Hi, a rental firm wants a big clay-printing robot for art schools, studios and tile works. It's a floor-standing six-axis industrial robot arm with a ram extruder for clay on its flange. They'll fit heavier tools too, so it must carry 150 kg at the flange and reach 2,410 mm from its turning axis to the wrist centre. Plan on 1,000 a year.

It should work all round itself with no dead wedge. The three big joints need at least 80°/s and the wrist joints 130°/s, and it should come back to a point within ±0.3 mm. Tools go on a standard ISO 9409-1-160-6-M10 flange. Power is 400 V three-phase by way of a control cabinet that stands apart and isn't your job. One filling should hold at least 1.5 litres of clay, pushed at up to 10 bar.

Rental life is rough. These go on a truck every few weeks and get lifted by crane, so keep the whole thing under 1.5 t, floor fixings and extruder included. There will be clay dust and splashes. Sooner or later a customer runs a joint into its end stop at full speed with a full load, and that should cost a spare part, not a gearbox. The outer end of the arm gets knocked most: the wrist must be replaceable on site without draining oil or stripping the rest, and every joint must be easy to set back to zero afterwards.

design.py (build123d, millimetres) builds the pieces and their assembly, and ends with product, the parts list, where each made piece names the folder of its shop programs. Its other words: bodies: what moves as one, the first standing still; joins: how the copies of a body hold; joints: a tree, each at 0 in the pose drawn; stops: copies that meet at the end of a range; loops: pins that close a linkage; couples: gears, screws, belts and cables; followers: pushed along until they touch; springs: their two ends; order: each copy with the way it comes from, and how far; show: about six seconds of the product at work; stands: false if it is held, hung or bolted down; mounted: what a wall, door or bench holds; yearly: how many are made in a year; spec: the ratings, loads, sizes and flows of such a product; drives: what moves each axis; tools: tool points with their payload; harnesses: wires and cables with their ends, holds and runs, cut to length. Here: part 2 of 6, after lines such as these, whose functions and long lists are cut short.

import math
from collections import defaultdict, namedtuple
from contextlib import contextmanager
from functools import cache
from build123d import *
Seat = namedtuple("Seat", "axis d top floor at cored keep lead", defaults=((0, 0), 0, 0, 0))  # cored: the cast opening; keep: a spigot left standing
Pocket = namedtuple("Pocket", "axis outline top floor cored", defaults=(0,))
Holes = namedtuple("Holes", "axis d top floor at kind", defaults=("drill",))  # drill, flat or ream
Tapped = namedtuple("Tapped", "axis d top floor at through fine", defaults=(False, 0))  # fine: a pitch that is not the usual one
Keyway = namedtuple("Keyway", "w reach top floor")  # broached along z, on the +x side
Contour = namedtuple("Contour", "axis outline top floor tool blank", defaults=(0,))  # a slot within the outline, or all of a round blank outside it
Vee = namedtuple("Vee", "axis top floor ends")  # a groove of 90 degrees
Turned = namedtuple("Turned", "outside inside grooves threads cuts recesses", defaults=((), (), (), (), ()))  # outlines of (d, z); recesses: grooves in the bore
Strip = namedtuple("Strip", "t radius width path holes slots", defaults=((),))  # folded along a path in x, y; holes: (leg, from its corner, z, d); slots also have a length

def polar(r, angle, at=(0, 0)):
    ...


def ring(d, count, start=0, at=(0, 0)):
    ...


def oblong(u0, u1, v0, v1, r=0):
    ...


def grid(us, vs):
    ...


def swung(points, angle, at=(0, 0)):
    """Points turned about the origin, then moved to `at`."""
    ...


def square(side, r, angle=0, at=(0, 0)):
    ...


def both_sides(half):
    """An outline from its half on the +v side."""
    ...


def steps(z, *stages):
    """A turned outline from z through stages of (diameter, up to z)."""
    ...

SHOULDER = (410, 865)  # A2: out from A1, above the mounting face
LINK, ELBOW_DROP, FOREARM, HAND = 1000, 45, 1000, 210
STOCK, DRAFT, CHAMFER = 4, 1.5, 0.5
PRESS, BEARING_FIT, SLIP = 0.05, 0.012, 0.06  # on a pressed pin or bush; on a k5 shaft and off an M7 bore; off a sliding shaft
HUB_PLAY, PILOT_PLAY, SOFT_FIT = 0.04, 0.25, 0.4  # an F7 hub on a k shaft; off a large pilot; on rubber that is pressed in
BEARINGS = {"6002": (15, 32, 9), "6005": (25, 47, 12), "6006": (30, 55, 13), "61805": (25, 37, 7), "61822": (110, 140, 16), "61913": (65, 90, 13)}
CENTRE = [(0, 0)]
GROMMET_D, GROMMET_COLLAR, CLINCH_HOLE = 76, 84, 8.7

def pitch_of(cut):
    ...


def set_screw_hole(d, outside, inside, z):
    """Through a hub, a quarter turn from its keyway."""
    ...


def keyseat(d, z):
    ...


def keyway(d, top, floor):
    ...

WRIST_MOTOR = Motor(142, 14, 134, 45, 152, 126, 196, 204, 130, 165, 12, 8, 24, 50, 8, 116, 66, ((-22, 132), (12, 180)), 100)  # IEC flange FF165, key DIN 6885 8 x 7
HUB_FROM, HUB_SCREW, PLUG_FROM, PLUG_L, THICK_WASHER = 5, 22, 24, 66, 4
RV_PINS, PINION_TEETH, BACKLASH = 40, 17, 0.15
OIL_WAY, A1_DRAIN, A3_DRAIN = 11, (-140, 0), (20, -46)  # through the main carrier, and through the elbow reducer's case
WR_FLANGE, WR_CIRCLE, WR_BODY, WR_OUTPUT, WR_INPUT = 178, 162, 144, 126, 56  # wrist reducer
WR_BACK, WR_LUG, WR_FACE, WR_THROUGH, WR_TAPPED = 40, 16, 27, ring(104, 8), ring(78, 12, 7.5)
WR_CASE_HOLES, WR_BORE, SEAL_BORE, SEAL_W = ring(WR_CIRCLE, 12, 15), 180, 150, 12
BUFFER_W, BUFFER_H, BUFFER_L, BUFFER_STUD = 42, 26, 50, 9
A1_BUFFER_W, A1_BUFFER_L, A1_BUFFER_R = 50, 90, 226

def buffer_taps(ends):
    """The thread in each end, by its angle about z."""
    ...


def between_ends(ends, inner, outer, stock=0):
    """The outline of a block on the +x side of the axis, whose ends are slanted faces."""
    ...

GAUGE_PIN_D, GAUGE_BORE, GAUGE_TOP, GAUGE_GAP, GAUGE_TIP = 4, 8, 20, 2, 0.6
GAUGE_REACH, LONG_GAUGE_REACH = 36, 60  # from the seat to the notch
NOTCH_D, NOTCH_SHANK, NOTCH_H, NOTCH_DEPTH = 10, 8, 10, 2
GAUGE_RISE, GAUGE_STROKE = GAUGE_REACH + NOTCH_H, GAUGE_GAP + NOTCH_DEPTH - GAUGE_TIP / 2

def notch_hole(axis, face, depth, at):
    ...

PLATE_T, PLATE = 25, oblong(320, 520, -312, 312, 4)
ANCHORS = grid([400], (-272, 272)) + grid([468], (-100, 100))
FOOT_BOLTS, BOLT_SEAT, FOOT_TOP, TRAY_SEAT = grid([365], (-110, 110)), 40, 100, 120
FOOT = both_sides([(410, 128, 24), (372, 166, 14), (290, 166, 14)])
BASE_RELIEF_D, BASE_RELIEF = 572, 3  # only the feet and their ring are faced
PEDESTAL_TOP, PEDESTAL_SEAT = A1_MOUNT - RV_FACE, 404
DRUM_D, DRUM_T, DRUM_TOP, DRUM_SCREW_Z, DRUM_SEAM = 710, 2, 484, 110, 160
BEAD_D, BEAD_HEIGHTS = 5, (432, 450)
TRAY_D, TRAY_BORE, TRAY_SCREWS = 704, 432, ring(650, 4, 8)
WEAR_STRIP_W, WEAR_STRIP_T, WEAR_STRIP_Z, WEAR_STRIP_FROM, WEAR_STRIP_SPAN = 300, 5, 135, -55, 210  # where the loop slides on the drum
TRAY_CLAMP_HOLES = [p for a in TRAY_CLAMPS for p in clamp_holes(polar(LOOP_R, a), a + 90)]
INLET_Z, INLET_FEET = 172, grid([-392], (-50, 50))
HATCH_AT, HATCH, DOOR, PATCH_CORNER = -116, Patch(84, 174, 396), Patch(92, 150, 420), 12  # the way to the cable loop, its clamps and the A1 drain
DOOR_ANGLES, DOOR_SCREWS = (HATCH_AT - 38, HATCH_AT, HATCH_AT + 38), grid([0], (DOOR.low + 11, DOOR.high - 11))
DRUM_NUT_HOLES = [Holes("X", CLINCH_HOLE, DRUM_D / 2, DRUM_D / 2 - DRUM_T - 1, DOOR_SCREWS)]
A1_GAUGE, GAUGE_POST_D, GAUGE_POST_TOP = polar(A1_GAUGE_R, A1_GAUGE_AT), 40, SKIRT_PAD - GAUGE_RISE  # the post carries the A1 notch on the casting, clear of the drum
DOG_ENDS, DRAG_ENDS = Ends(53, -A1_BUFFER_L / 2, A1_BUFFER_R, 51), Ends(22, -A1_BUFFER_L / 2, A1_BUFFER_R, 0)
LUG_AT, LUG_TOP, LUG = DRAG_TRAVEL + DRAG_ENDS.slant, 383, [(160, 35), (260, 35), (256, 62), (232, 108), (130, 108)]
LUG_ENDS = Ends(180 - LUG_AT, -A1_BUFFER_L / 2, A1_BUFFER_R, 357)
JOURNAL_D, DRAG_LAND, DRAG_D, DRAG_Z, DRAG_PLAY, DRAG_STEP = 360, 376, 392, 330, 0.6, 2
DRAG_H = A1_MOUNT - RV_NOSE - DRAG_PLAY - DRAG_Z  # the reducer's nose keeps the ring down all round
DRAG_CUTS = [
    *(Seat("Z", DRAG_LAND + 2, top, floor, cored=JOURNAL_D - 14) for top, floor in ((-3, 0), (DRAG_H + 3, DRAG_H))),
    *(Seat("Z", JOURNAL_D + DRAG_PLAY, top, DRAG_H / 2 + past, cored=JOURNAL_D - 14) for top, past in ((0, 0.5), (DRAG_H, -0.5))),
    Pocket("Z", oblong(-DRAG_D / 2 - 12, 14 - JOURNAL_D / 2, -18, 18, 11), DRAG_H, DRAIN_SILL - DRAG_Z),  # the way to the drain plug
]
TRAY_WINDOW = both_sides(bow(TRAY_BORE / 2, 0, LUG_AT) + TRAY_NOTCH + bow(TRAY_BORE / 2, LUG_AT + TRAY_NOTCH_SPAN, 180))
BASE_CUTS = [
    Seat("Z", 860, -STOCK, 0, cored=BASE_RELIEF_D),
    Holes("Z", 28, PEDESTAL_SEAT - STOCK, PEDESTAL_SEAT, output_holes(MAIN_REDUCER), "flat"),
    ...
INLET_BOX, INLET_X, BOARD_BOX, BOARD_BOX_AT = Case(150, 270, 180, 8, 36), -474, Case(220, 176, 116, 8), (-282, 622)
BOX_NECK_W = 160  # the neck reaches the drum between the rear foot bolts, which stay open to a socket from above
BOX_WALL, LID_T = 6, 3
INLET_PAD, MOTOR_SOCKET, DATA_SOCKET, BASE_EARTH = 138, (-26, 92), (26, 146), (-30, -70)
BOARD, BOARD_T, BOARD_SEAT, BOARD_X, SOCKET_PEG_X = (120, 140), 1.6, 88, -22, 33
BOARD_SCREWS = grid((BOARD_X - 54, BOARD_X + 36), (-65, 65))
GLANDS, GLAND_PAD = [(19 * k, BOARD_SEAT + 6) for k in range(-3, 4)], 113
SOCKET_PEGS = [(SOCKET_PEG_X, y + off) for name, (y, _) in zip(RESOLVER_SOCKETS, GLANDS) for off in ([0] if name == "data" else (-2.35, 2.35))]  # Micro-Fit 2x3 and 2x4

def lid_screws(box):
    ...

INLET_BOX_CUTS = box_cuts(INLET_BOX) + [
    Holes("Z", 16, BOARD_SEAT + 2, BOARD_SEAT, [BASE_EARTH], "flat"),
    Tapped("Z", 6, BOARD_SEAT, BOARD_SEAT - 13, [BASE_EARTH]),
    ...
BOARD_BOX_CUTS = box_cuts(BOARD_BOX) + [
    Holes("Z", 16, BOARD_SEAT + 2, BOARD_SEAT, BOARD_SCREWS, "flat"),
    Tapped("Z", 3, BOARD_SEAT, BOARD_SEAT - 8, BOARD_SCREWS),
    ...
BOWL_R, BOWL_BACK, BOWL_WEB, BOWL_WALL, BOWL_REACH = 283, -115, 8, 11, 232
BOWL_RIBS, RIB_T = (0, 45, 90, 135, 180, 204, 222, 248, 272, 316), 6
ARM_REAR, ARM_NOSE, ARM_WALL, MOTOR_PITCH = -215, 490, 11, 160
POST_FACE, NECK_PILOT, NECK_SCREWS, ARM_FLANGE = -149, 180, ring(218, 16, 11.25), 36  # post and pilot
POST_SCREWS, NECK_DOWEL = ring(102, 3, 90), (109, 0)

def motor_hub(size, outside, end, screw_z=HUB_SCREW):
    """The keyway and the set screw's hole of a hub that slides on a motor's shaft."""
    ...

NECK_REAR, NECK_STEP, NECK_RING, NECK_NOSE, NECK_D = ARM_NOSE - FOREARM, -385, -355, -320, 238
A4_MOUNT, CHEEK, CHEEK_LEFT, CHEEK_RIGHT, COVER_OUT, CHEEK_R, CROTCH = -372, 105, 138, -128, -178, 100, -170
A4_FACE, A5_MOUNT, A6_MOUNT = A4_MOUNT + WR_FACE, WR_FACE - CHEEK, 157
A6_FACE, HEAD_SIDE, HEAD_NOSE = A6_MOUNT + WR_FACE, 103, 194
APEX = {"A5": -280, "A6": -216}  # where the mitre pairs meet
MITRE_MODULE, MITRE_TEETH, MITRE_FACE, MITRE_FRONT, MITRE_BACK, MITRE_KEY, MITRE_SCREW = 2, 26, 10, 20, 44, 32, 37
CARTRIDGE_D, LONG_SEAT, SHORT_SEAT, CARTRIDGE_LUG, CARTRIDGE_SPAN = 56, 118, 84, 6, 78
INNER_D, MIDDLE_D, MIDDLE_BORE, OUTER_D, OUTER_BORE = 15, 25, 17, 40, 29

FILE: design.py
CARRIER_D, CARRIER_L = 62, APEX["A5"] - MITRE_BACK - A4_FACE
HEAD_LEFT, HEAD_PILOT, HEAD_COVER_SCREWS = 78, 130, ring(178, 10, 18)
TRUNNION_D, TRUNNION_PILOT, TRUNNION_SEAT, TRUNNION_SCREWS = 110, 114, 124, ring(136, 18, 10)
FLOATING_FIT = 0.025  # off the g6 trunnion, which slides into its bearing by hand: the A5 reducer alone locates the head
FORK_CAP, FORK_CAP_FACE, NECK_PLUG, NECK_PLUG_FACE, CHEEK_SEAT = (-272, 0), 88, (-453, 0), 114, -114
BELT_CASE = both_sides([(CHEEK_R, CHEEK_R, CHEEK_R), (-110, CHEEK_R, 400), (-330, 74, 62), (-333, 0, 200)])
BELT_COVER_NOTCHES = {(x, side * z): side * way for side in (-1, 1) for x, z, way in ((78, 45, 30), (0, 90, 90), (-110, 89, 93), (-210, 78, 97), (-290, 66, 115))}
BELT_COVER_SCREWS = list(BELT_COVER_NOTCHES)
A6_GAUGE_R, A6_GAUGE_AT = 95, -70
A4_GAUGE, A5_GAUGE, A6_GAUGE = (0, -111), (-92, 0), polar(A6_GAUGE_R, A6_GAUGE_AT)
A4_GAUGE_FACE, A5_GAUGE_FACE, A6_GAUGE_FACE = NECK_RING + GAUGE_RISE, SHORT_SEAT + GAUGE_RISE, HAND - 10 - LONG_GAUGE_REACH
A5_BUFFER, A5_BUFFER_SEAT, A5_BUFFER_D, A5_BUFFER_L = (137, 0), 88, 30, 25  # above and below the head's nose
CHEEK_INSIDE, SEAL_SLEEVE_BORE, SEAL_SLEEVE_L = CHEEK + 3, 146, 20
CHEEK_SCREWS = grid((-250, -186), [-96])
NOSE_PAD_X, NOSE_PAD_FACE = 180, CHEEK_R + 3
NOSE_SCREWS = grid([NOSE_PAD_X], (-16, 16))
ROLLER_D, ROLLER_THROW, ROLLER_SEAT, ROLLERS = 60, 4, 12, {"A5": (-90, 31.4), "A6": (-142, 35)}  # eccentric tension rollers
ROLLER_STUDS = {axis: (x + way * ROLLER_THROW, z) for way, (axis, (x, z)) in zip((1, -1), ROLLERS.items())}


def cartridge_holes(at=(0, 0)):
    return ring(CARTRIDGE_SPAN, 2, 90, at)


NECK_PILOT_L, NOSE_D = 30, 196  # the pilot carries the wrist before its splines meet
NECK_END, NECK_COVER_D, NECK_COVER_L, NECK_COVER_T, NECK_COVER_SCREWS = NECK_REAR - NECK_PILOT_L, 150, 12, 4, ring(165, 6)  # the cover shuts the A4 oil room
NECK_SEAL, TUBE_SEAL, FORK_SEAL, INNER_SEAL, CROSS_SEAL = (50, 72, 8), (MIDDLE_D, 32, 5), (MIDDLE_D, 40, 7), (INNER_D, 21, 3), (INNER_D, 26, 7)
NECK_SEATS = [
    Seat("X", 250, NECK_END - 3, NECK_END),
    Seat("X", 250, NECK_END, NECK_REAR, keep=NECK_PILOT - PILOT_PLAY),
    Seat("X", NECK_COVER_D, NECK_END, NECK_END + NECK_COVER_L + 1, lead=1),
    Seat("X", 210, NECK_NOSE + 3, NECK_NOSE),
    Seat("X", 256, NECK_NOSE, NECK_RING, keep=NOSE_D),
    Seat("X", WR_BORE, NECK_NOSE, A4_MOUNT, lead=1),
    Seat("X", WR_BODY, A4_MOUNT, A4_MOUNT - WR_BACK - 2, lead=1),
]
NECK_CUTS = [
    Holes("X", 11, NECK_REAR, -430, NECK_SCREWS),
    Tapped("X", 5, NECK_END, NECK_END + 11, NECK_COVER_SCREWS),
    Tapped("X", 8, A4_MOUNT, A4_MOUNT - 16, WR_CASE_HOLES),
    Holes("X", 11, NECK_RING, -432, NECK_SCREWS),
    Holes("X", 10, NECK_REAR, NECK_REAR + 11, [NECK_DOWEL], "ream"),
    notch_hole("X", NECK_RING, -12, A4_GAUGE),
    *(Seat("Z", 30, way * (NECK_D / 2 + 1), way * NECK_PLUG_FACE, NECK_PLUG) for way in (1, -1)),  # filler and drain
    *(Tapped("Z", 18, way * NECK_PLUG_FACE, way * (NECK_PLUG_FACE - 14), [NECK_PLUG]) for way in (1, -1)),
    *(Holes("Z", OIL_WAY, way * NECK_PLUG_FACE, way * 66, [NECK_PLUG]) for way in (1, -1)),
]
FORK_CUTS = [
    Pocket("Y", oblong(-352, 114, -114, 114, 12), CHEEK_RIGHT - 6, CHEEK_RIGHT),
    Pocket("Y", oblong(APEX["A5"] - 32, APEX["A6"] + 36, -52, 52, 24), CHEEK_RIGHT, -LONG_SEAT),
    *(Seat("Y", CARTRIDGE_D, -LONG_SEAT, -80, (x, 0), cored=46, lead=1) for x in APEX.values()),
    Tapped("Y", 6, -LONG_SEAT, 12 - LONG_SEAT, [p for x in APEX.values() for p in cartridge_holes((x, 0))]),
    Seat("Y", 98, CHEEK_RIGHT, CHEEK_SEAT),
    Seat("Y", WR_INPUT, CHEEK_SEAT, 8 - CHEEK, lead=0.5),
    Holes("Y", 11, CHEEK_SEAT, 8 - CHEEK, WR_TAPPED),
    Tapped("Y", 6, CHEEK_RIGHT, CHEEK_RIGHT + 14, BELT_COVER_SCREWS),
    Tapped("Y", 8, CHEEK_RIGHT, CHEEK_RIGHT + 15, list(ROLLER_STUDS.values())),
    Seat("Y", 160, CHEEK_LEFT + 3, TRUNNION_SEAT),
    Seat("Y", TRUNNION_PILOT, TRUNNION_SEAT, CHEEK - 1, lead=1),
    Tapped("Y", 8, TRUNNION_SEAT, CHEEK, TRUNNION_SCREWS, True),
    Seat("Y", 78, 104, FORK_CAP_FACE, FORK_CAP, cored=46),
    Seat("Y", 60, FORK_CAP_FACE, FORK_CAP_FACE - 14, FORK_CAP, cored=46, lead=1),
    Seat("X", 170, A4_FACE - 8, A4_FACE - 2.5, cored=46),
    Seat("X", NECK_D, A4_FACE - 2.5, NECK_NOSE + 2, keep=SEAL_SLEEVE_BORE - SLIP),  # room for every neck screw to slide back flush, and for a key on its head
    Seat("X", WR_OUTPUT, A4_FACE - 2.5, A4_FACE, cored=46, lead=0.5),
    Seat("X", CARRIER_D, A4_FACE, APEX["A5"] - MITRE_BACK, cored=46, lead=1),
    Seat("X", 57, APEX["A5"] - MITRE_BACK, APEX["A5"] - 26, cored=46),
    Tapped("X", 10, A4_FACE, A4_FACE + 21, WR_THROUGH),
    Seat("X", 44, CROTCH + 4, CROTCH - 1),
    Seat("X", 32 - BEARING_FIT, CROTCH - 1, CROTCH - 15, lead=0.5),
    Holes("X", 24, CROTCH - 15, CROTCH - 20, CENTRE, "flat"),
    *(Pocket("Z", oblong(-122, 122, -CHEEK, 30 - CHEEK, 12), way * (CHEEK_R + 1), -way) for way in (1, -1)),
    *(Seat("Z", 26, 96, 76, at) for at in CHEEK_SCREWS),
    Tapped("Z", 10, 76, 61, CHEEK_SCREWS),
    Seat("Y", 28, CHEEK_LEFT + 3, A5_GAUGE_FACE, A5_GAUGE),
    Tapped("Y", 10, A5_GAUGE_FACE, CHEEK, [A5_GAUGE], True),
    Pocket("Z", oblong(A4_GAUGE_FACE, A4_GAUGE_FACE + 24, -24, 24, 7), A4_GAUGE[1] - 14, A4_GAUGE[1] + 11),
    Tapped("X", 10, NECK_NOSE, A4_GAUGE_FACE + STOCK, [A4_GAUGE], True),
]
HEAD_CUTS = [
    Seat("Y", 214, -HEAD_SIDE - 6, -HEAD_SIDE, cored=164),
    Seat("Y", WR_BORE, -HEAD_SIDE, A5_MOUNT, cored=132),
    Seat("Y", WR_BODY, A5_MOUNT, A5_MOUNT + WR_BACK + 2, cored=46, lead=1),
    Seat("Y", CARTRIDGE_D, A5_MOUNT + WR_BACK + 2, -20, cored=46),
    Tapped("Y", 8, A5_MOUNT, A5_MOUNT + 16, WR_CASE_HOLES),
    Holes("Y", 10, NOSE_PAD_FACE + 2, NOSE_PAD_FACE, NOSE_SCREWS, "flat"),
    Tapped("Y", 5, NOSE_PAD_FACE, NOSE_PAD_FACE - 7.5, NOSE_SCREWS),
    Seat("Y", 214, SHORT_SEAT + 6, SHORT_SEAT, cored=46),
    Seat("Y", 214, SHORT_SEAT, HEAD_LEFT, keep=HEAD_PILOT - SLIP),
    Tapped("Y", 8, HEAD_LEFT, HEAD_LEFT - 18, HEAD_COVER_SCREWS),
    Seat("Y", CARTRIDGE_D, SHORT_SEAT, MITRE_BACK - 2, cored=46, lead=1),
    Tapped("Y", 6, SHORT_SEAT, SHORT_SEAT - 12, cartridge_holes()),
    Seat("X", 214, HEAD_NOSE + 6, HEAD_NOSE, cored=164),
    Seat("X", WR_BORE, HEAD_NOSE, A6_MOUNT, cored=132, lead=1),
    Seat("X", WR_BODY, A6_MOUNT, A6_MOUNT - WR_BACK - 2, cored=90, lead=1),
    Seat("X", 100, A6_MOUNT - WR_BACK - 2, SHORT_SEAT, cored=46),
    Seat("X", CARTRIDGE_D, SHORT_SEAT, 8, cored=46, lead=1),
    Tapped("X", 8, A6_MOUNT, A6_MOUNT - 16, WR_CASE_HOLES),
    Tapped("X", 6, SHORT_SEAT, SHORT_SEAT - 12, cartridge_holes()),
    notch_hole("Y", HEAD_LEFT, -7, A5_GAUGE),
    *(Seat("Z", 30, way * (CHEEK_R + 1), way * (CHEEK_R - 6)) for way in (1, -1)),  # filler and drain
    *(Tapped("Z", 18, way * (CHEEK_R - 6), way * (CHEEK_R - 20), CENTRE, True) for way in (1, -1)),
    *(Seat("Z", A5_BUFFER_D + 3, way * (CHEEK_R + 1), way * A5_BUFFER_SEAT, A5_BUFFER) for way in (1, -1)),
    *(Tapped("Z", 8, way * A5_BUFFER_SEAT, way * (A5_BUFFER_SEAT - BUFFER_STUD - 1), [A5_BUFFER]) for way in (1, -1)),
    Pocket("Z", oblong(50, A6_GAUGE_FACE, A6_GAUGE[0] - 14, A6_GAUGE[0] + 20, 5), -CHEEK_R - 2, A6_GAUGE[1] + 10),
]
HEAD_GAUGE_HOLES = [Tapped("X", 10, A6_GAUGE_FACE, A6_GAUGE_FACE + 13, [A6_GAUGE]), Holes("X", GAUGE_PIN_D + 1, HEAD_NOSE, A6_GAUGE_FACE + 12, [A6_GAUGE])]

BELT_COVER_CUTS = [
    Pocket("Y", oblong(-352, 114, -114, 114, 12), CHEEK_RIGHT + 3, CHEEK_RIGHT),
    Holes("Y", 6.6, CHEEK_RIGHT, CHEEK_RIGHT - 18, BELT_COVER_SCREWS),
    *(Pocket("Y", swung(oblong(-7, 20, -7, 7, 7), way, at), COVER_OUT, CHEEK_RIGHT - 18) for at, way in BELT_COVER_NOTCHES.items()),
]
TRUNNION = Turned(
    steps(HEAD_SIDE - 16, (TRUNNION_D - FLOATING_FIT, HEAD_SIDE + 0.5), (TRUNNION_PILOT - PILOT_PLAY, TRUNNION_SEAT), (156, TRUNNION_SEAT + 6), (114, CHEEK_LEFT + 2)),
    steps(HEAD_SIDE - 16, (96, TRUNNION_SEAT + 6), (0, CHEEK_LEFT + 2)),
    cuts=[
        Holes("Z", 9, TRUNNION_SEAT + 6, TRUNNION_SEAT, TRUNNION_SCREWS),
        Holes("Z", 20, CHEEK_LEFT + 2, CHEEK_LEFT + 1.5, CENTRE, "flat"), Holes("Z", 9, CHEEK_LEFT + 2, CHEEK_LEFT + 1, [polar(48, a) for a in (-45, 75, 145)], "flat")])
HEAD_COVER = Turned(
    steps(HEAD_LEFT, (2 * CHEEK_R, SHORT_SEAT), (160, HEAD_SIDE)), steps(HEAD_LEFT, (HEAD_PILOT, HEAD_SIDE - 16), (140 - BEARING_FIT, HEAD_SIDE)),
    cuts=[Holes("Z", 9, SHORT_SEAT, HEAD_LEFT, HEAD_COVER_SCREWS), notch_hole("Z", SHORT_SEAT, HEAD_LEFT - SHORT_SEAT, A5_GAUGE)])
CENTRING_RING = Turned(  # centres the A5 reducer in the cheek, and spreads the load of 12 screws of grade 10.9, at 40 kN each
    steps(CHEEK - 4, (WR_INPUT - 0.02, -CHEEK_SEAT), (96, THICK_WASHER - CHEEK_SEAT)), steps(CHEEK - 4, (48, THICK_WASHER - CHEEK_SEAT)),
    cuts=[Holes("Z", 11, THICK_WASHER - CHEEK_SEAT, -CHEEK_SEAT, WR_TAPPED)])
NECK_COVER = Turned(
    steps(-NECK_COVER_T, (NECK_PILOT - 2, 0), (NECK_COVER_D - SLIP, NECK_COVER_L)),
    steps(-NECK_COVER_T, (NECK_SEAL[0] + 8, NECK_COVER_L - NECK_SEAL[2]), (NECK_SEAL[1], NECK_COVER_L)),
    grooves=[(NECK_COVER_D - 4.8, 4, 8.1)], cuts=[Holes("Z", 5.5, -NECK_COVER_T, 0, NECK_COVER_SCREWS)])
TOOL_SCREWS, TOOL_PIN, TOOL_PILOT = ring(160, 6), [polar(80, 90)], 100  # ISO 9409-1-160-6-M10
FLANGE_SEAT = A6_FACE + 7
TOOL_FLANGE = Turned(
    steps(A6_FACE - 2.5, (SEAL_BORE, HEAD_NOSE + 1), (178, HAND - 10), (200, HAND)),
    steps(A6_FACE - 2.5, (WR_OUTPUT, A6_FACE), (0, HAND - 8.5), (TOOL_PILOT, HAND)),
    cuts=[
        Holes("Z", 11, HAND - 8.5, A6_FACE, WR_TAPPED), Holes("Z", 17, HAND - 8.5, FLANGE_SEAT, WR_TAPPED, "flat"),
        Tapped("Z", 10, HAND, HEAD_NOSE + 1, TOOL_SCREWS, True), Holes("Z", 10, HAND, HAND - 10.5, TOOL_PIN, "ream"),
        Vee("Z", HAND - 10, HAND - 10 + NOTCH_DEPTH, [polar(A6_GAUGE_R + out, A6_GAUGE_AT) for out in (9, -2)])])


def cartridge(seat):
    """A sleeve for two 6002 bearings behind a mitre gear; z from the gear's apex."""
    end = seat + CARTRIDGE_LUG
    flats = [Pocket("Z", swung(oblong(30, 56, -52, 52, 7), a), end, seat - 0.5) for a in (0, 180)]
    return Turned(
        steps(MITRE_BACK, (CARTRIDGE_D - SLIP, seat), (92, end)),
        steps(MITRE_BACK, (32 - BEARING_FIT, MITRE_BACK + 9), (CROSS_SEAL[1], end - 9), (32 - BEARING_FIT, end)),
        cuts=[*flats, Holes("Z", 6.6, end, seat, cartridge_holes())])


LONG_CARTRIDGE, SHORT_CARTRIDGE = cartridge(LONG_SEAT), cartridge(SHORT_SEAT)
SEAL_CARRIER = Turned(  # shuts the A4 oil room towards the fork, and passes the A5 mitre gear's thrust to the reducer's face
    steps(0, (CARRIER_D - 0.02, CARRIER_L)), steps(0, FORK_SEAL[1:], (37, CARRIER_L - BEARINGS["6005"][2]), (BEARINGS["6005"][1] - BEARING_FIT, CARRIER_L)),
    grooves=[(CARRIER_D - 3.2, 4, 6.7)])

# Belts and pulleys, HTD 8M
Belt = namedtuple("Belt", "teeth width rim")  # the teeth and the rim of each of its two pulleys
WRIST_BELT, ARM_BELT = Belt(24, 15, 66), Belt(30, 20, 81)
BELT_PITCH, CORD_DEPTH, BELT_BACK, GROOVE_D, GROOVE_DEPTH = 8, 0.7, 1.5, 5.4, 3.4
GROOVE_FLARE, GROOVE_TIP = 11, 0.9
RIM_BORE, RIM_T = 50, 1.5
WRIST_BELT_Y = {"A5": 138.5, "A6": 158.5}  # to the right of the wrist's centre
ARM_BELT_X = {"A4": -168, "A5": -192}


def pitch_d(belt):
    return BELT_PITCH * belt.teeth / math.pi


def pulley_d(belt):
    return round(pitch_d(belt) - 2 * CORD_DEPTH, 1)


def pulley_outline(belt):
    foot = (pulley_d(belt) / 2 - GROOVE_DEPTH, GROOVE_D / 2 * math.tan(math.radians(45 - GROOVE_FLARE / 2)))
    groove = both_sides([(*polar(GROOVE_DEPTH - 0.1, GROOVE_FLARE, foot), GROOVE_TIP), (*foot, GROOVE_D / 2)])
    return [p for k in range(belt.teeth) for p in swung(groove, -360 * k / belt.teeth)]


def pulley(start, hub, middle, belt, inside, cuts, nose=None, **more):
    """Hub stages from `start`, a rim, the teeth about `middle`, and a nose (d, length). The belt slides on from the nose's side."""
    low, high = middle - belt.width / 2 - 0.5, middle + belt.width / 2 + 0.5
    outside = steps(start, *hub[:-1], (hub[-1], low - RIM_T), (belt.rim, low), (pulley_d(belt), high), *([(nose[0], high + nose[1])] if nose else []))
    teeth = Contour("Z", pulley_outline(belt), high, low, 5, belt.rim)
    return Turned(outside, steps(start, *inside[:-1], (inside[-1], outside[-1][1])), cuts=[teeth, *cuts], **more)


def root_screw(inside, z):
    """A set screw's hole in the root of a groove."""
    return [Holes("Y", 4.5, -pulley_d(WRIST_BELT) / 2 + GROOVE_DEPTH - 2, -inside / 2 - 8, [(0, z)]), set_screw_hole(4, inside + 16, inside, z)]


def cross_pulley(start, axis, nose=None):
    middle = WRIST_BELT_Y[axis]
    return pulley(start, [23], middle, WRIST_BELT, [INNER_D], [keyway(INNER_D, start, middle + 9.5), *root_screw(INNER_D, middle)], nose)


# The A4 shaft pulley runs in the arm's post and carries the outer drive tube; the middle drive tube runs in a bearing inside it.
OUTER_TUBE_D, MIDDLE_TUBE_D, INNER_TUBE_D = 44, 30, 18
A4_HUB, POST_BEARING, TUBE_BEARING, A5_HUB = 72, -POST_FACE - BEARINGS["61913"][2], 115, (128, 152)  # rearward from the elbow
SLEEVE_KEY, OUTER_KEY, MIDDLE_KEY = 75, -92, -sum(A5_HUB) / 2
SLEEVE_END, RIM_STEP = WRIST_BELT_Y["A5"] + WRIST_BELT.width / 2 + 0.5, (RIM_BORE + PRESS, RIM_T)
MOTOR_HUB_D, MOTOR_BORE, PULLEY_SCREWS = 40, WRIST_MOTOR.shaft + HUB_PLAY, {"A4": HUB_SCREW, "A5": 41}
PULLEYS = {  # each arm belt runs between two rims, one on either pulley
    "A4 motor": pulley(HUB_FROM, [MOTOR_HUB_D], ARM_BELT_X["A4"] - ARM_REAR, ARM_BELT, [MOTOR_BORE], motor_hub(WRIST_MOTOR, MOTOR_HUB_D, 58)),
    "A5 motor": pulley(
        HUB_FROM, [MOTOR_HUB_D], ARM_BELT_X["A5"] - ARM_REAR, ARM_BELT, [MOTOR_BORE], motor_hub(WRIST_MOTOR, MOTOR_HUB_D, WRIST_MOTOR.shaft_l, PULLEY_SCREWS["A5"]), (MOTOR_HUB_D, 16)),
    "A4 shaft": pulley(
        A4_HUB, [(60, 110), (65 + BEARING_FIT, -POST_FACE), 70], -ARM_BELT_X["A4"], ARM_BELT,
        [(OUTER_TUBE_D, TUBE_BEARING), (55 - BEARING_FIT, A5_HUB[0] + 1), 56], [keyway(OUTER_TUBE_D, A4_HUB, TUBE_BEARING + 1), set_screw_hole(6, 60, OUTER_TUBE_D, -OUTER_KEY)],
        grooves=[(62, POST_BEARING - 2.65, POST_BEARING)], recesses=[(58, A5_HUB[0], A5_HUB[0] + 2.15)]),
    "A5 shaft": pulley(
        A5_HUB[0], [(38, A5_HUB[0] + 4), 50], -ARM_BELT_X["A5"], ARM_BELT, [(MIDDLE_TUBE_D, A5_HUB[1]), MOTOR_HUB_D + 3], [keyway(MIDDLE_TUBE_D, A5_HUB[0], A5_HUB[1] + 1)]),
    "A5 cross": cross_pulley(LONG_SEAT + CARTRIDGE_LUG, "A5", RIM_STEP),
    "A6 cross": cross_pulley(LONG_SEAT + CARTRIDGE_LUG, "A6", RIM_STEP),
    "A5 sleeve": pulley(
        50, [(OUTER_D + BEARING_FIT, CHEEK - 5), 46], WRIST_BELT_Y["A5"], WRIST_BELT, [(CROSS_SEAL[1], SLEEVE_END - 9), 32 - BEARING_FIT], [keyseat(OUTER_D, SLEEVE_KEY)]),
    "A6 head": cross_pulley(SLEEVE_END, "A6"),
}
PULLEY_RIM = Turned(steps(0, (WRIST_BELT.rim, RIM_T)), steps(0, (RIM_BORE, RIM_T)))

# The wrist's three shafts plug into the arm's drive tubes by greased involute splines, one after another, so that the wrist unbolts as a unit
Spline = namedtuple("Spline", "module teeth length start")  # start: where the wrist's shaft ends
SPLINES = {"outer": Spline(1, 42, 26, 423), "middle": Spline(0.8, 28, 23, 415), "inner": Spline(0.8, 16, 20, 380)}
SPLINE_PLAY, SPLINE_LEAD, SPLINE_NECK, SPLINE_RELIEF = 0.04, 1, 10, 4  # the hob runs out into the neck, and the broach into the relief


def spline_sizes(spline):
    """The diameters of its tips, of the neck behind them, and of the relief in its socket."""
    return [round(spline.module * (spline.teeth + more), 2) for more in (1.8, -2.8, 2.6)]


COUPLING_HUB = WRIST_MOTOR.shaft_l + 8
COUPLING_SPLINE = COUPLING_HUB + 2 * SPLINE_NECK
COUPLING = Turned(
    steps(HUB_FROM, (MOTOR_HUB_D, COUPLING_HUB), *zip(spline_sizes(SPLINES["inner"])[1::-1], (COUPLING_SPLINE, COUPLING_SPLINE + SPLINES["inner"].length))),
    steps(HUB_FROM, (MOTOR_BORE, WRIST_MOTOR.shaft_l + 3), (0, COUPLING_SPLINE + SPLINES["inner"].length)), cuts=motor_hub(WRIST_MOTOR, MOTOR_HUB_D, WRIST_MOTOR.shaft_l - 1))

# Ground shafts: diameter, bore, ends, the middle of each keyseat, the stretch that is hardened for seals and splines, the stretch between
# the seats that is ground under size; a smaller seat, journals, circlip grooves and sockets as (d, from, to); a spline on an end or in it; a thread in the far end
Shaft = namedtuple("Shaft", "d bore start end keys hard relief seat journals grooves sockets male female tapped", defaults=(None, None, None, (), (), (), (), (), False))
MID_BUSH_L, END_TAP, RELIEF, TUBE_OVERLAP = 15, 13, 0.1, 0.6
# A needle bush HK1512 (ISO 3245) in the middle shaft's nose carries the A6 mitre gear: an N6 seat, and an h5 raceway of 58 HRC on the inner shaft
STEADY_D, STEADY_L, CUP_FIT, CUP_WALL, NEEDLE_D, NEEDLE_PLAY = INNER_SEAL[1], 12, 0.02, 1, 2, 0.03
TAIL_BEARING = 454  # steadies the middle shaft in the outer; a bush there steadies the inner
A4_INPUT, MIDDLE_END = (FOREARM + A4_MOUNT + 2 - WR_BACK, FOREARM + A4_MOUNT + WR_FACE - 5), FOREARM + APEX["A5"] - 2
OUTER_END, TUBE_ENDS = A4_INPUT[1] + 4, {name: spline.start + spline.length for name, spline in SPLINES.items()}
STEADY_FLOOR = MIDDLE_END - STEADY_L - INNER_SEAL[2] - 1
RACEWAY = STEADY_FLOOR - 6, MIDDLE_END + 6  # the seal runs on it too
SHAFTS = {
    "outer": Shaft(
        NECK_SEAL[0], OUTER_BORE, SPLINES["outer"].start, OUTER_END, [FOREARM + A4_MOUNT - 4], (TAIL_BEARING, 482), seat=(OUTER_D, A4_INPUT[0], OUTER_END),
        grooves=[(37.5, A4_INPUT[1], A4_INPUT[1] + 1.85)], female=[("outer", -1)],
        sockets=[
            *((d, SPLINES["outer"].start, TAIL_BEARING + depth) for d, depth in ((40, 0), (37 - BEARING_FIT, 7), (33, 9))),
            (TUBE_SEAL[1], OUTER_END, OUTER_END - TUBE_SEAL[2])]),
    "middle": Shaft(
        MIDDLE_D, MIDDLE_BORE, SPLINES["middle"].start, MIDDLE_END, [FOREARM + APEX["A5"] - MITRE_KEY], (SPLINES["middle"].start, 668), (TAIL_BEARING + 10, 640),
        grooves=[(23.9, TAIL_BEARING - 1.3, TAIL_BEARING)], sockets=[(STEADY_D - CUP_FIT, MIDDLE_END, STEADY_FLOOR)], male=[("middle", -1)]),
    "inner": Shaft(
        INNER_D, 0, SPLINES["inner"].start, FOREARM + CROTCH - 6, [FOREARM + APEX["A6"] - MITRE_KEY], (SPLINES["inner"].start, RACEWAY[1]),
        journals=[(INNER_D - SLIP, TUBE_ENDS["inner"] + SPLINE_NECK, RACEWAY[0]), (INNER_D, *RACEWAY)], male=[("inner", -1)], tapped=True),
    "A5 cross": Shaft(INNER_D, 0, MITRE_FRONT, 148, (MITRE_KEY, 136), (100, 120), (56, 102)),
    "A6 cross": Shaft(INNER_D, 0, MITRE_FRONT, 168, (MITRE_KEY, 157), (100, 120), (56, 102)),
    "head": Shaft(INNER_D, 0, -167, SHORT_SEAT + CARTRIDGE_LUG, (MITRE_KEY, -157), (-142, -122), (-124, 18), tapped=True),
}
DRIVE_TUBES = {
    "outer": Shaft(OUTER_TUBE_D + 1, 33, OUTER_KEY - 16, TUBE_ENDS["outer"], [OUTER_KEY], seat=(OUTER_TUBE_D, OUTER_KEY - 16, -A4_HUB), male=[("outer", 1)]),
    "middle": Shaft(
        MIDDLE_TUBE_D + 1, 21, -A5_HUB[1] - 4, TUBE_ENDS["middle"], [MIDDLE_KEY], seat=(MIDDLE_TUBE_D, -A5_HUB[1] - 4, 4 - TUBE_BEARING), female=[("middle", 1)],
        grooves=[(28.6, -TUBE_BEARING, 1.6 - TUBE_BEARING), (28.6, -A5_HUB[1] - 1.6, -A5_HUB[1])]),
    "inner": Shaft(  # it floats between the coupling and the wrist's shaft, and whirls above 9000 rpm
        INNER_TUBE_D, 12, ARM_REAR + COUPLING_SPLINE - TUBE_OVERLAP, TUBE_ENDS["inner"] + TUBE_OVERLAP, [], female=[("inner", -1), ("inner", 1)]),
}
A6_INPUT = Turned(
    steps(MITRE_FRONT, (INNER_D + BEARING_FIT, SHORT_SEAT + CARTRIDGE_LUG), (20, 116), (OUTER_D + BEARING_FIT, 172)),
    cuts=[keyseat(INNER_D, MITRE_KEY), keyseat(OUTER_D, 150)])

# ---------------------------------------------------------------- Extruder (x out of the flange, z up)
ADAPTER_T, BARREL_X, BARREL_D, BARREL_BORE, BARREL_ENDS = 13, 72, 80, 70, (-490, 60)
GEARBOX_Z, GEARBOX_BACK, WORM_OFFSET, WORM_FACE, WORM_RATIO = (100, 160), 40, -30, 55, 30
STEPPER_W, STEPPER_L, STEPPER_HOLES = 57, 56, grid((-23.57, 23.57), (-23.57, 23.57))  # NEMA 23
GUARD_W, GUARD_WALL, GUARD_TURN, GUARD_TOP, GUARD_FOOT_T = 35, 2, 45, 793, 6
RAM_Z, RAM_L, RAM_TRAVEL, LEAD_D, LEAD, LEAD_TOP = -263, 40, (-197, 253), 20, 4, 400  # screw
LEAD_END_D, LEAD_NUT_D = 15, 28  # the screw's turned end in the slider, and the nut's body in the worm wheel
FACE_SCREWS, GEARBOX_SCREWS = ring(54, 4, 45), grid((-27, 27), (112, 148))
BAND_HEIGHTS, BARREL_SCREW_Z = (-135, -456), (-477, 47)
CHANNEL_T, CHANNEL_W, CHANNEL_Z = 4, 104, (-470, 255)
CHANNEL_MID = sum(CHANNEL_Z) / 2
WEB_X, WEB_HALF = ADAPTER_T + CHANNEL_T / 2, (CHANNEL_W - CHANNEL_T) / 2
CHANNEL = Strip(
    CHANNEL_T, 5, CHANNEL_Z[1] - CHANNEL_Z[0], [(48, -WEB_HALF), (WEB_X, -WEB_HALF), (WEB_X, WEB_HALF), (48, WEB_HALF)],
    [(1, WEB_HALF + y, z - CHANNEL_MID, d) for d, spots in ((11, grid([0], (-80, 80))), (9, grid([0], BAND_HEIGHTS)), (6.6, GEARBOX_SCREWS)) for y, z in spots],
    [(1, WEB_HALF + y, 220 - CHANNEL_MID, 9, 40) for y in (-27, 27)])
CHANNEL_STRAP = Strip(3, 3, 30, [(54, -54.5), (ADAPTER_T - 1.5, -54.5), (ADAPTER_T - 1.5, 54.5), (54, 54.5)], [(1, 54.5, 0, 9)])
PIN_SLOT = swung(oblong(-5, 5, -5.5, 5.5, 5), 0, TOOL_PIN[0])  # long towards the pilot, so that the pilot centres the adapter and the dowel only clocks it
ADAPTER = Turned(
    steps(-6, (TOOL_PILOT - SLIP, 0), (200, ADAPTER_T)), steps(-6, (50, ADAPTER_T)),
    cuts=[Holes("Z", 11, ADAPTER_T, 0, TOOL_SCREWS), Pocket("Z", PIN_SLOT, ADAPTER_T, -0.5)])
SPACER, SPACER_T = oblong(-38, 38, *GEARBOX_Z, 4), BARREL_X - GEARBOX_BACK - ADAPTER_T - CHANNEL_T
SPACER_CUTS = [Holes("Z", 6.6, SPACER_T, 0, GEARBOX_SCREWS)]
GUARD_FOOT_D, GUARD_FOOT_WINDOW = 72, square(GUARD_W - 2 * GUARD_WALL + 0.5, 2, GUARD_TURN)
SPIGOT_L, SPIGOT_D, CAP_SEAL_Z = 30, BARREL_BORE - 0.8, -465  # the tube's bore is as extruded
BARREL_MOUTH = [(BARREL_BORE + 2.4, 0), (BARREL_BORE + 2.4, 19), (BARREL_BORE, 22.5)]  # d and depth: the O-rings pass the holes freely, then a cone squeezes them
BARREL_ANGLES = [22.5 + 45 * k for k in range(8)]  # screws whose heads stand in the barrel's holes as pegs


def barrel_taps(z):
    return [Tapped("X", 6, BARREL_BORE / 2, BARREL_BORE / 2 - 10, [(0, z)])]


BARREL_HOLES = [Holes("X", 10.2, BARREL_D / 2, BARREL_BORE / 2 - 3, grid([0], BARREL_SCREW_Z))]
TOP_CAP = Turned(
    steps(BARREL_ENDS[1] - SPIGOT_L, (SPIGOT_D, BARREL_ENDS[1]), (86, 80), (72, GEARBOX_Z[0])),
    steps(BARREL_ENDS[1] - SPIGOT_L, (26, GEARBOX_Z[0] - 7), (36, GEARBOX_Z[0])),
    cuts=[Holes("Z", 11, BARREL_ENDS[1] - SPIGOT_L, 80, FACE_SCREWS, "flat"), Holes("Z", 6.6, 80, GEARBOX_Z[0], FACE_SCREWS)])
BOTTOM_CAP = Turned(
    steps(-508, (86, BARREL_ENDS[0]), (SPIGOT_D, BARREL_ENDS[0] + SPIGOT_L)),
    [(20, -508), (20, -492), (48, BARREL_ENDS[0] + SPIGOT_L)], grooves=[(63.6, CAP_SEAL_Z - 2.7, CAP_SEAL_Z + 2.7)], threads=[(False, 20, -508, -492)])
NOZZLE_HOLDER = Turned(
    [(32, -536), (44, -508), (20, -508), (20, -494)], steps(-536, (10, -512), (8.5, -494)),
    grooves=[(16.2, -508, -503)], threads=[(True, 20, -503, -494), (False, 10, -536, -512)])
NOZZLE = Turned(
    [(7, -562), (14, -548), (14, -536), (10, -536), (10, -521)], steps(-562, (5, -521)),
    grooves=[(7.6, -536, -533)], threads=[(True, 10, -533, -521)])
RAM_SEAT, WASHER_T = 24, 2
LEAD_FOOT = RAM_Z + RAM_L + WASHER_T
RAM = Turned(steps(0, (SPIGOT_D, RAM_L)), steps(0, (18, RAM_SEAT), (9, RAM_L)), grooves=[(63.6, 8, 13.4)])
SLIDER, SLIDER_T = square(GUARD_W - 2 * GUARD_WALL - 0.8, 4), 18
SLIDER_CUTS, SLIDER_PIN = [Holes("Z", LEAD_END_D, SLIDER_T, 0, CENTRE)], [Holes("X", 5, 16, -16, [(0, SLIDER_T / 2)])]


# ================================================================ Features
def spot(axis, at, height):
    u, v = at[:2]
    return Vector({"X": (height, u, v), "Y": (u, height, v), "Z": (u, v, height)}[axis])


def level(axis, height):
    """The sketch plane square to an axis."""
    return {"X": Plane.YZ.offset(height), "Y": Plane.XZ.offset(-height), "Z": Plane.XY.offset(height)}[axis]


def bend_at(before, corner, after, r):
    """The arc that rounds a corner: its start, middle, end and centre, and the angle it turns to the left."""
    p, a, b = Vector(corner[:2]), Vector(before[:2]), Vector(after[:2])
    back, on = (a - p).normalized(), (b - p).normalized()
    half = math.acos(max(-1, min(1, back.dot(on)))) / 2
    turn = math.copysign(180 - 2 * math.degrees(half), on.cross(back).Z)
    if not r:
        return p, p, p, p, turn
    inward = (back + on).normalized()
    centre = p + inward * (r / math.sin(half))
    return p + back * (r / math.tan(half)), centre - inward * r, p + on * (r / math.tan(half)), centre, turn


def bends(outline):
    return [bend_at(outline[k - 1], p, outline[(k + 1) % len(outline)], p[2] if len(p) > 2 else 0) for k, p in enumerate(outline)]


def shape(outline):
    """A sketch face from corners (u, v) or (u, v, radius)."""
    arcs, edges = bends(outline), []
    for (start, middle, end, *_), following in zip(arcs, arcs[1:] + arcs[:1]):
        if (end - start).length > 1e-6:
            edges.append(Edge.make_three_point_arc(start, middle, end))
        if (following[0] - end).length > 1e-6:
            edges.append(Edge.make_line(end, following[0]))
    return Face(Wire(edges))


def slab(axis, outline, start, end, mode=Mode.ADD, draft=0, edge=0):
    """Extrudes an outline; it narrows by the draft towards its end, whose edges are rounded."""
    seat, sketch = level(axis, start), outline if isinstance(outline, Face) else shape(outline)
    with BuildPart(mode=Mode.PRIVATE) as feature:
        extrude(sketch if sketch.normal_at().Z > 0 else -sketch, amount=abs(end - start), taper=draft)
        if edge:
            fillet(max(feature.faces(), key=lambda face: abs(face.center().Z)).edges(), edge)
        if feature.part.center().Z * seat.z_dir.dot(spot(axis, (0, 0), end - start)) < 0:
            mirror(about=Plane.XY, mode=Mode.REPLACE)
    return add(seat * feature.part, mode=mode)


def spun(axis, outline, at=(0, 0), mode=Mode.ADD):
    """Revolves a closed outline of (diameter, height) or (diameter, height, radius)."""
    way, radial = spot(axis, (0, 0), 1), spot(axis, (-1, 0), 0)
    half_plane = Plane(spot(axis, at, 0), x_dir=radial, z_dir=radial.cross(way))
    return revolve(half_plane * shape([(p[0] / 2, *p[1:]) for p in outline]), Axis(spot(axis, at, 0), way), mode=mode)


def rods(axis, d, start, end, at=CENTRE, mode=Mode.ADD):
    """Extrudes a circle at each place."""
    circles = [level(axis, start) * Pos(*p) * Face(Wire.make_circle(d / 2)) for p in at]
    return extrude(circles, amount=abs(end - start), dir=spot(axis, (0, 0), end - start).normalized(), mode=mode)


def bore(axis, d, start, end, at=CENTRE):
    return rods(axis, d, start, end, at, Mode.SUBTRACT)


def boss(axis, d, start, end, at=(0, 0), mode=Mode.ADD, edge=0, draft=DRAFT):
    """A cast round that narrows towards its end."""
    tip = d - 2 * abs(end - start) * math.tan(math.radians(draft))
    return spun(axis, [(0, start), (d, start), (tip, end, edge), (0, end)], at, mode)


def sleeve(outer, inner, start, end, mode=Mode.ADD):
    return spun("Z", [(inner, start), (outer, start), (outer, end), (inner, end)], mode=mode)


def cutter(cut):
    """The room that one machined feature takes away."""
    way = math.copysign(1, cut.floor - cut.top)
    with BuildPart(mode=Mode.PRIVATE) as room:
        if isinstance(cut, Seat):
            mouth = [(cut.d + 2 * cut.lead, cut.top), (cut.d, cut.top + way * cut.lead)] if cut.lead else [(cut.d, cut.top)]
            spun(cut.axis, [(cut.keep, cut.top), *mouth, (cut.d, cut.floor), (cut.keep, cut.floor)], cut.at)
        elif isinstance(cut, Pocket):
            slab(cut.axis, cut.outline, cut.top, cut.floor)
        elif isinstance(cut, Contour):
            if cut.blank:
                rods(cut.axis, cut.blank, cut.top, cut.floor)
            slab(cut.axis, cut.outline, cut.top, cut.floor, Mode.SUBTRACT if cut.blank else Mode.ADD)
        elif isinstance(cut, Vee):
            depth, (start, end) = abs(cut.floor - cut.top), (spot(cut.axis, at, cut.top) for at in cut.ends)
            across = Plane(start, x_dir=spot(cut.axis, (0, 0), way), z_dir=end - start)
            extrude(across * shape([(0, -depth), (depth, 0), (0, depth)]), amount=(end - start).length, dir=across.z_dir)
            spun(cut.axis, [(0, cut.top), (2 * depth - 0.04, cut.top), (0, cut.floor - 0.02 * way)], cut.ends[1])
        elif isinstance(cut, Keyway):
            slab("Z", oblong(0, cut.reach, -cut.w / 2, cut.w / 2), cut.top, cut.floor)
        else:
            rods(cut.axis, cut.d, cut.top, cut.floor, cut.at)
            if isinstance(cut, Tapped) and not cut.through:
                rods(cut.axis, cut.d - pitch_of(cut), cut.floor, cut.floor + way * 2 * pitch_of(cut), cut.at)
    return room.part


def machine(cuts):
    add([cutter(cut) for cut in cuts], mode=Mode.SUBTRACT)


def machine_around(cuts, angles):
    """The same cuts at several angles about z."""
    with Locations([Rot(0, 0, angle) for angle in angles]):
        add([cutter(cut) for cut in cuts], mode=Mode.SUBTRACT)


def chamfered(outline, side):
    """A turned outline with its outer corners broken; side is 1 for the outside and -1 for a bore."""
    outline = [p for k, p in enumerate(outline) if not k or p != outline[k - 1]]
    if outline[-1][1] - outline[0][1] < 5:  # thin rings are only tumbled
        return outline
    ends = [(outline[0][0] - 8 * side, outline[0][1]), *outline, (outline[-1][0] - 8 * side, outline[-1][1])]
    out = []
    for (d0, z0), (d, z), (d1, z1) in zip(ends, ends[1:], ends[2:]):
        if d >= 10 and z0 == z and d1 == d and all(side * (d - earlier) > 3 for earlier, _ in out) and z1 - z > 2:
            out += [(d - 2 * side * CHAMFER, z), (d, z + CHAMFER)]
        elif d >= 10 and z1 == z and d0 == d and side * (d - d1) > 3 and z - z0 > 2:
            out += [(d, z - CHAMFER), (d - 2 * side * CHAMFER, z)]
        else:
            out.append((d, z))
    return out


def turn(piece):
    """Revolves a turned piece, then takes away its grooves, holes and keyways."""
    inside = chamfered(piece.inside, -1) if piece.inside else [(0, piece.outside[0][1]), (0, piece.outside[-1][1])]
    spun("Z", [(0, inside[0][1]), *chamfered(piece.outside, 1), (0, inside[-1][1])])
    hollow = []
    for d, z in [*inside, (0, inside[-1][1])]:
        if d:
            hollow.append((d, z))
        elif hollow:
            spun("Z", [(0, hollow[0][1]), *hollow, (0, z)], mode=Mode.SUBTRACT)
            hollow = []
    for root, start, end in piece.grooves:
        sleeve(root + 12, root, start, end, Mode.SUBTRACT)
    for d, start, end in piece.recesses:
        bore("Z", d, start, end)
    if piece.cuts:
        machine(piece.cuts)


def fold(strip):
    """Extrudes the section of a folded strip about z = 0, and pierces its legs."""
    path, sides = [Vector(p) for p in strip.path], []
    legs = [(b - a).normalized() for a, b in zip(path, path[1:])]
    normals = [Vector(-leg.Y, leg.X) for leg in legs]
    for side in (1, -1):
        line = []
        for p, m, n in zip(path, normals[:1] + normals, normals + normals[-1:]):
            q, turning = p + (m + n) * (side * strip.t / 2 / (1 + m.dot(n))), side * m.cross(n).Z
            line.append((q.X, q.Y, 0 if m == n else strip.radius + strip.t * (turning < 0)))
        sides += line[::side]
    slab("Z", sides, -strip.width / 2, strip.width / 2)
    for leg, along, z, d in strip.holes:
        with Locations(Plane(path[leg] + legs[leg] * along + Vector(0, 0, z), z_dir=normals[leg])):
            Cylinder(d / 2, strip.t + 1, mode=Mode.SUBTRACT)
    for leg, along, z, d, length in strip.slots:
        seat = Plane(path[leg] + legs[leg] * along + Vector(0, 0, z), x_dir=legs[leg], z_dir=normals[leg])
        extrude(seat * shape(oblong(-d / 2, d / 2, -length / 2, length / 2, d / 2)), amount=strip.t, both=True, mode=Mode.SUBTRACT)


def flank(module, teeth, over=0, play=BACKLASH):
    """Radius and half angle of a 20 degree involute tooth, from root to tip."""
    pitch, pressure = module * teeth / 2, math.radians(20)
    base, root = pitch * math.cos(pressure), pitch - 1.25 * module
    half = (math.pi * module / 2 - play) / (2 * pitch) + math.tan(pressure) - pressure
    low = max(base, root)
    radii = [root] * (root < base) + [low + (pitch + module + over - low) * k / 4 for k in range(5)]
    rolls = [math.acos(min(1, base / r)) for r in radii]
    return [(r, math.degrees(half - math.tan(a) + a)) for r, a in zip(radii, rolls)]


def gear(module, teeth, first=0, over=0, play=BACKLASH):
    """The sketch of a spur gear with a tooth at the angle `first`."""
    side, edges = flank(module, teeth, over, play), []
    for k in range(teeth):
        middle = first + 360 * k / teeth
        up, down = ([Vector(polar(r, middle + way * a)) for r, a in side] for way in (-1, 1))
        following = Vector(polar(side[0][0], middle + 360 / teeth - side[0][1]))
        for points in (up, down):
            edges += [Edge.make_three_point_arc(*points[-5::2])] + [Edge.make_line(*points[:2])] * (len(points) > 5)
        edges += [Edge.make_line(up[-1], down[-1]), Edge.make_line(down[0], following)]
    return Face(Wire(edges))


def hexagon(across):
    return ring(across / math.cos(math.pi / 6), 6)


def arm_section(x, half, belly, back, fullness):
    """A full oval across the arm; both halves lean in from the parting at y = 0."""
    middle, high, lean, edges = (belly + back) / 2, (back - belly) / 2, 0.012 * (fullness - 2), []
    for side in (1, -1):
        points = []
        for k in range(17):
            c, s = math.cos(k * math.pi / 16), math.sin(k * math.pi / 16)
            reach = (abs(c) ** fullness + abs(s) ** fullness) ** (-1 / fullness)
            points.append(Vector(x, side * half * s * reach, middle + side * c * reach * (high - lean * half * s * reach)))
        edges.append(Edge.make_spline(points, [Vector(0, way * side, -side * lean) * (half * math.pi / 16) for way in (1, -1)], parameters=list(range(17)), scale=False))
    return Face(Wire(edges))


# ================================================================ Base
def make_floor_plate():
    with BuildPart() as plate:
        slab("Z", PLATE, -PLATE_T, 0)
        bore("Z", 20, -PLATE_T, 0, ANCHORS + FOOT_BOLTS)
    return plate.part


def cast(outside, cores, cuts):
    with BuildPart() as work:
        add(outside)
        for core in cores:
            add(core, mode=Mode.SUBTRACT)
        machine(cuts)
    return work.part

@cache
def base_outside():
    top = PEDESTAL_TOP + 5 + STOCK
    with BuildPart() as foot:
        slab("Z", FOOT, -STOCK, FOOT_TOP + 2, draft=3, edge=8)
        slab("Z", oblong(298, 358, -66, 66, 10), FOOT_TOP, TRAY_SEAT + STOCK, draft=DRAFT)
        for x, y in FOOT_BOLTS:  # scallops round the bolts
            slab("Z", oblong(x - 32, x + 90, y - 34, y + 34, 31), FOOT_TOP + 2, BOLT_SEAT + 3, Mode.SUBTRACT, draft=4, edge=4)
        for y in (-90, 90):  # spokes
            slab("Z", oblong(180, 305, y - 11, y + 11, 4), -STOCK, FOOT_TOP - 8, draft=DRAFT)
    with BuildPart() as casting:
        spun("Z", [(812, -STOCK), (808, 26, 6), (724, 26, 6), (720, -STOCK)])
        spun("Z", [  # pedestal
            (0, -STOCK), (436, -STOCK), (404, 280), (386, DRAG_Z + STOCK), (JOURNAL_D + 12, DRAG_Z + STOCK), (JOURNAL_D + 7, top), (322, top), (320, top - 5), (0, top - 5)])
        for way in (1, -1):  # the lugs of the A1 stop run down to the floor as ribs
            slab("Z", swung([(u, way * v, 10) for u, v in LUG], way * LUG_AT), -STOCK, LUG_TOP, draft=1.1)
        boss("Z", 56, -STOCK, FOOT_TOP + 2, A1_GAUGE)
        with PolarLocations(0, 4):
            add(foot.part)
    return casting.part


@cache
def base_cores():
    """The hollows of the pedestal and of the feet, standing in prints below."""
    with BuildPart() as pocket:
        for end, edge in ((84, 6), (-30, 0)):
            slab("Z", oblong(312, 388, -58, 58, 16), -STOCK, end, draft=3, edge=edge)
    with BuildPart() as cores:
        spun("Z", [
            (0, -44), (BASE_RELIEF_D - 6, -44), (BASE_RELIEF_D, -STOCK), (BASE_RELIEF_D - 8, BASE_RELIEF), (403, BASE_RELIEF), (364, 270),
            (330, DRAG_Z + STOCK), (324, PEDESTAL_SEAT - STOCK, 6), (204, PEDESTAL_SEAT - STOCK), (200, 470), (0, 470)])
        with PolarLocations(0, 4):
            add(pocket.part)
    return cores.solids()


def make_base():
    with BuildPart() as base:
        add(cast(base_outside(), base_cores(), BASE_CUTS))
        for angle, tap in buffer_taps(LUG_ENDS).items():
            machine_around([tap], [angle + 90])
    return base.part


def drag_ring_casting():
    with BuildPart() as casting:
        boss("Z", DRAG_D, DRAG_STEP, DRAG_H - DRAG_STEP, draft=1.1)
        slab("Z", between_ends(DRAG_ENDS, 170, A1_BUFFER_R + A1_BUFFER_W / 2 + 2), DRAG_STEP, DRAG_H - DRAG_STEP, draft=1.1)
        fillet([edge for edge in casting.edges() if edge.bounding_box().size.Z > DRAG_H / 2 and 0 < edge.center().X < DRAG_D / 2], 4)
        for start, end in ((DRAG_STEP, -3), (DRAG_H - DRAG_STEP, DRAG_H + 3)):  # the lands on which it slides
            boss("Z", DRAG_LAND, start, end)
            boss("Z", JOURNAL_D - 9, DRAG_STEP, end, mode=Mode.SUBTRACT, draft=-1.1)
    return casting.part


def make_drag_ring():
    return cast(drag_ring_casting(), [], DRAG_CUTS)


def wall_patch(patch, inner, outer):
    """A patch of a round wall at the hatch, with rounded corners."""
    with BuildPart(mode=Mode.PRIVATE) as wall:
        revolve(Plane.XZ.rotated((0, 0, HATCH_AT - patch.span / 2)) * shape(oblong(inner / 2, outer / 2, patch.low, patch.high)), Axis.Z, patch.span)
        fillet(wall.edges().sort_by(SortBy.LENGTH)[:4], PATCH_CORNER)
    return wall.part


def make_drum():
    with BuildPart() as drum:
        sleeve(DRUM_D, DRUM_D - 2 * DRUM_T, FOOT_TOP, DRUM_TOP)
        for axis in "XY":
            bore(axis, 7, -DRUM_D, DRUM_D, [(0, DRUM_SCREW_Z)])
        bore("X", GROMMET_D, -DRUM_D, 0, [(0, INLET_Z)])
        add(wall_patch(HATCH, DRUM_D - 3 * DRUM_T, DRUM_D + DRUM_T), mode=Mode.SUBTRACT)
        machine_around(DRUM_NUT_HOLES, DOOR_ANGLES)
    return drum.part


def make_wear_strip():
    inside = DRUM_D / 2 - DRUM_T
    with BuildPart() as strip:
        section = oblong(inside - WEAR_STRIP_T, inside, WEAR_STRIP_Z, WEAR_STRIP_Z + WEAR_STRIP_W)
        revolve(Plane.XZ.rotated((0, 0, WEAR_STRIP_FROM)) * shape(section), Axis.Z, WEAR_STRIP_SPAN)
    return strip.part


def make_drum_door():
    with BuildPart() as door:
        add(wall_patch(DOOR, DRUM_D, DRUM_D + 2 * DRUM_T))
        machine_around([Holes("X", 7, DRUM_D / 2 + DRUM_T, DRUM_D / 2 - 1, DOOR_SCREWS)], DOOR_ANGLES)
    return door.part


def make_drum_bead():
    with BuildPart() as bead:
        Torus((DRUM_D + BEAD_D) / 2, BEAD_D / 2)
    return bead.part


def make_cable_tray():
    with BuildPart() as tray:
        rods("Z", TRAY_D, 0, LID_T)
        slab("Z", TRAY_WINDOW, 0, LID_T, Mode.SUBTRACT)
        bore("Z", 7, 0, LID_T, TRAY_SCREWS)
        bore("Z", CLINCH_HOLE, 0, LID_T, TRAY_CLAMP_HOLES)
    return tray.part


def box_neck(box, wall=0):
    u, v = box.length / 2 - wall, BOX_NECK_W / 2 - wall
    return [(u + box.neck, v, 12 - wall), (u, v, 6 + wall)] * bool(box.neck)


def lid_outline(box):
    return both_sides([*box_neck(box), (box.length / 2, box.width / 2, 12), (-box.length / 2, box.width / 2, 12)])


def box_outside(box, pad, pad_from):
    """A cast box with a pad for its sockets or glands."""
    with BuildPart() as casting:
        slab("Z", lid_outline(box), box.depth + 3, -3, draft=1, edge=4)
        slab("Z", pad, box.depth + 3, pad_from, draft=1)
    return casting.part


def box_core(box, pillars=()):
    """The hollow of a box, which leaves a post in each corner for the lid's screws."""
    u, v, post, rim = box.length / 2 - BOX_WALL, box.width / 2 - BOX_WALL, 12, box.depth + 3
    corner = [(u, v - post, 6), (u - post, v - post, 5), (u - post, v, 6)]
    with BuildPart() as core:
        for end in (box.floor + 2, rim + 25):
            slab("Z", both_sides(box_neck(box, BOX_WALL) + corner + [(-a, b, r) for a, b, r in corner[::-1]]), rim, end, draft=1)
        for at in pillars:
            boss("Z", 19, box.floor, BOARD_SEAT + 2, at, Mode.SUBTRACT)
    return core.part


def inlet_box_outside():
    """The sockets' pad runs down to the floor, which feeds it as it freezes."""
    return box_outside(INLET_BOX, oblong(-58, 48, 100, INLET_PAD + 5, 6), -3)


def inlet_box_core():
    """The hollow, with a stub that touches the mould to leave the cable hole."""
    with BuildPart() as core:
        rods("X", GROMMET_D, 0, INLET_BOX.length, [(0, INLET_Z - FOOT_TOP)])
        add(inlet_box_outside(), mode=Mode.INTERSECT)
        add(box_core(INLET_BOX, [BASE_EARTH]))
    return core.part


def make_inlet_box():
    return cast(inlet_box_outside(), [inlet_box_core()], INLET_BOX_CUTS)


def board_box_outside():
    return box_outside(BOARD_BOX, oblong(90, GLAND_PAD + 4, -72, 72, 4), 76)


def make_board_box():
    return cast(board_box_outside(), [box_core(BOARD_BOX, BOARD_SCREWS)], BOARD_BOX_CUTS)


def lid(box):
    with BuildPart() as plate:
        slab("Z", lid_outline(box), 0, LID_T)
        bore("Z", 5.5, 0, LID_T, lid_screws(box))
    return plate.part


def make_inlet_box_lid():
    return lid(INLET_BOX)


def make_board_box_lid():
    return lid(BOARD_BOX)


def make_resolver_board():
    with BuildPart() as board:
        slab("Z", oblong(BOARD_X - BOARD[0] / 2, BOARD_X + BOARD[0] / 2, -BOARD[1] / 2, BOARD[1] / 2), 0, BOARD_T)
        bore("Z", 3.2, 0, BOARD_T, BOARD_SCREWS)
        bore("Z", 3, 0, BOARD_T, SOCKET_PEGS)
    return board.part


# ================================================================ Column
def bowl_outline(r, foot, floor):
    """The shoulder bowl from the side: a circle, upright at the rear, running down at a tangent to its front foot."""
    x, z = SHOULDER
    away = math.hypot(foot - x, floor - z)
    touch = polar(r, math.degrees(math.atan2(floor - z, foot - x) + math.acos(r / away)), SHOULDER)
    with BuildSketch(mode=Mode.PRIVATE) as sketch:
        with BuildLine():
            ThreePointArc(touch, (x, z + r), (x - r, z))
            Polyline((x - r, z), (x - r, floor), (foot, floor), touch)
        make_face()
    return sketch.face()


def bowl_pockets():
    with BuildSketch(mode=Mode.PRIVATE) as pockets:
        add(bowl_outline(BOWL_R - 16 - BOWL_WALL, 352, 526))
        add(shape(square(196, 30, 0, SHOULDER)), mode=Mode.SUBTRACT)
        add([shape(swung(oblong(0, 500, -RIB_T / 2, RIB_T / 2), a, SHOULDER)) for a in BOWL_RIBS], mode=Mode.SUBTRACT)
    return [Face(face.outer_wire().offset_2d(-11).offset_2d(11)) for face in pockets.faces()]
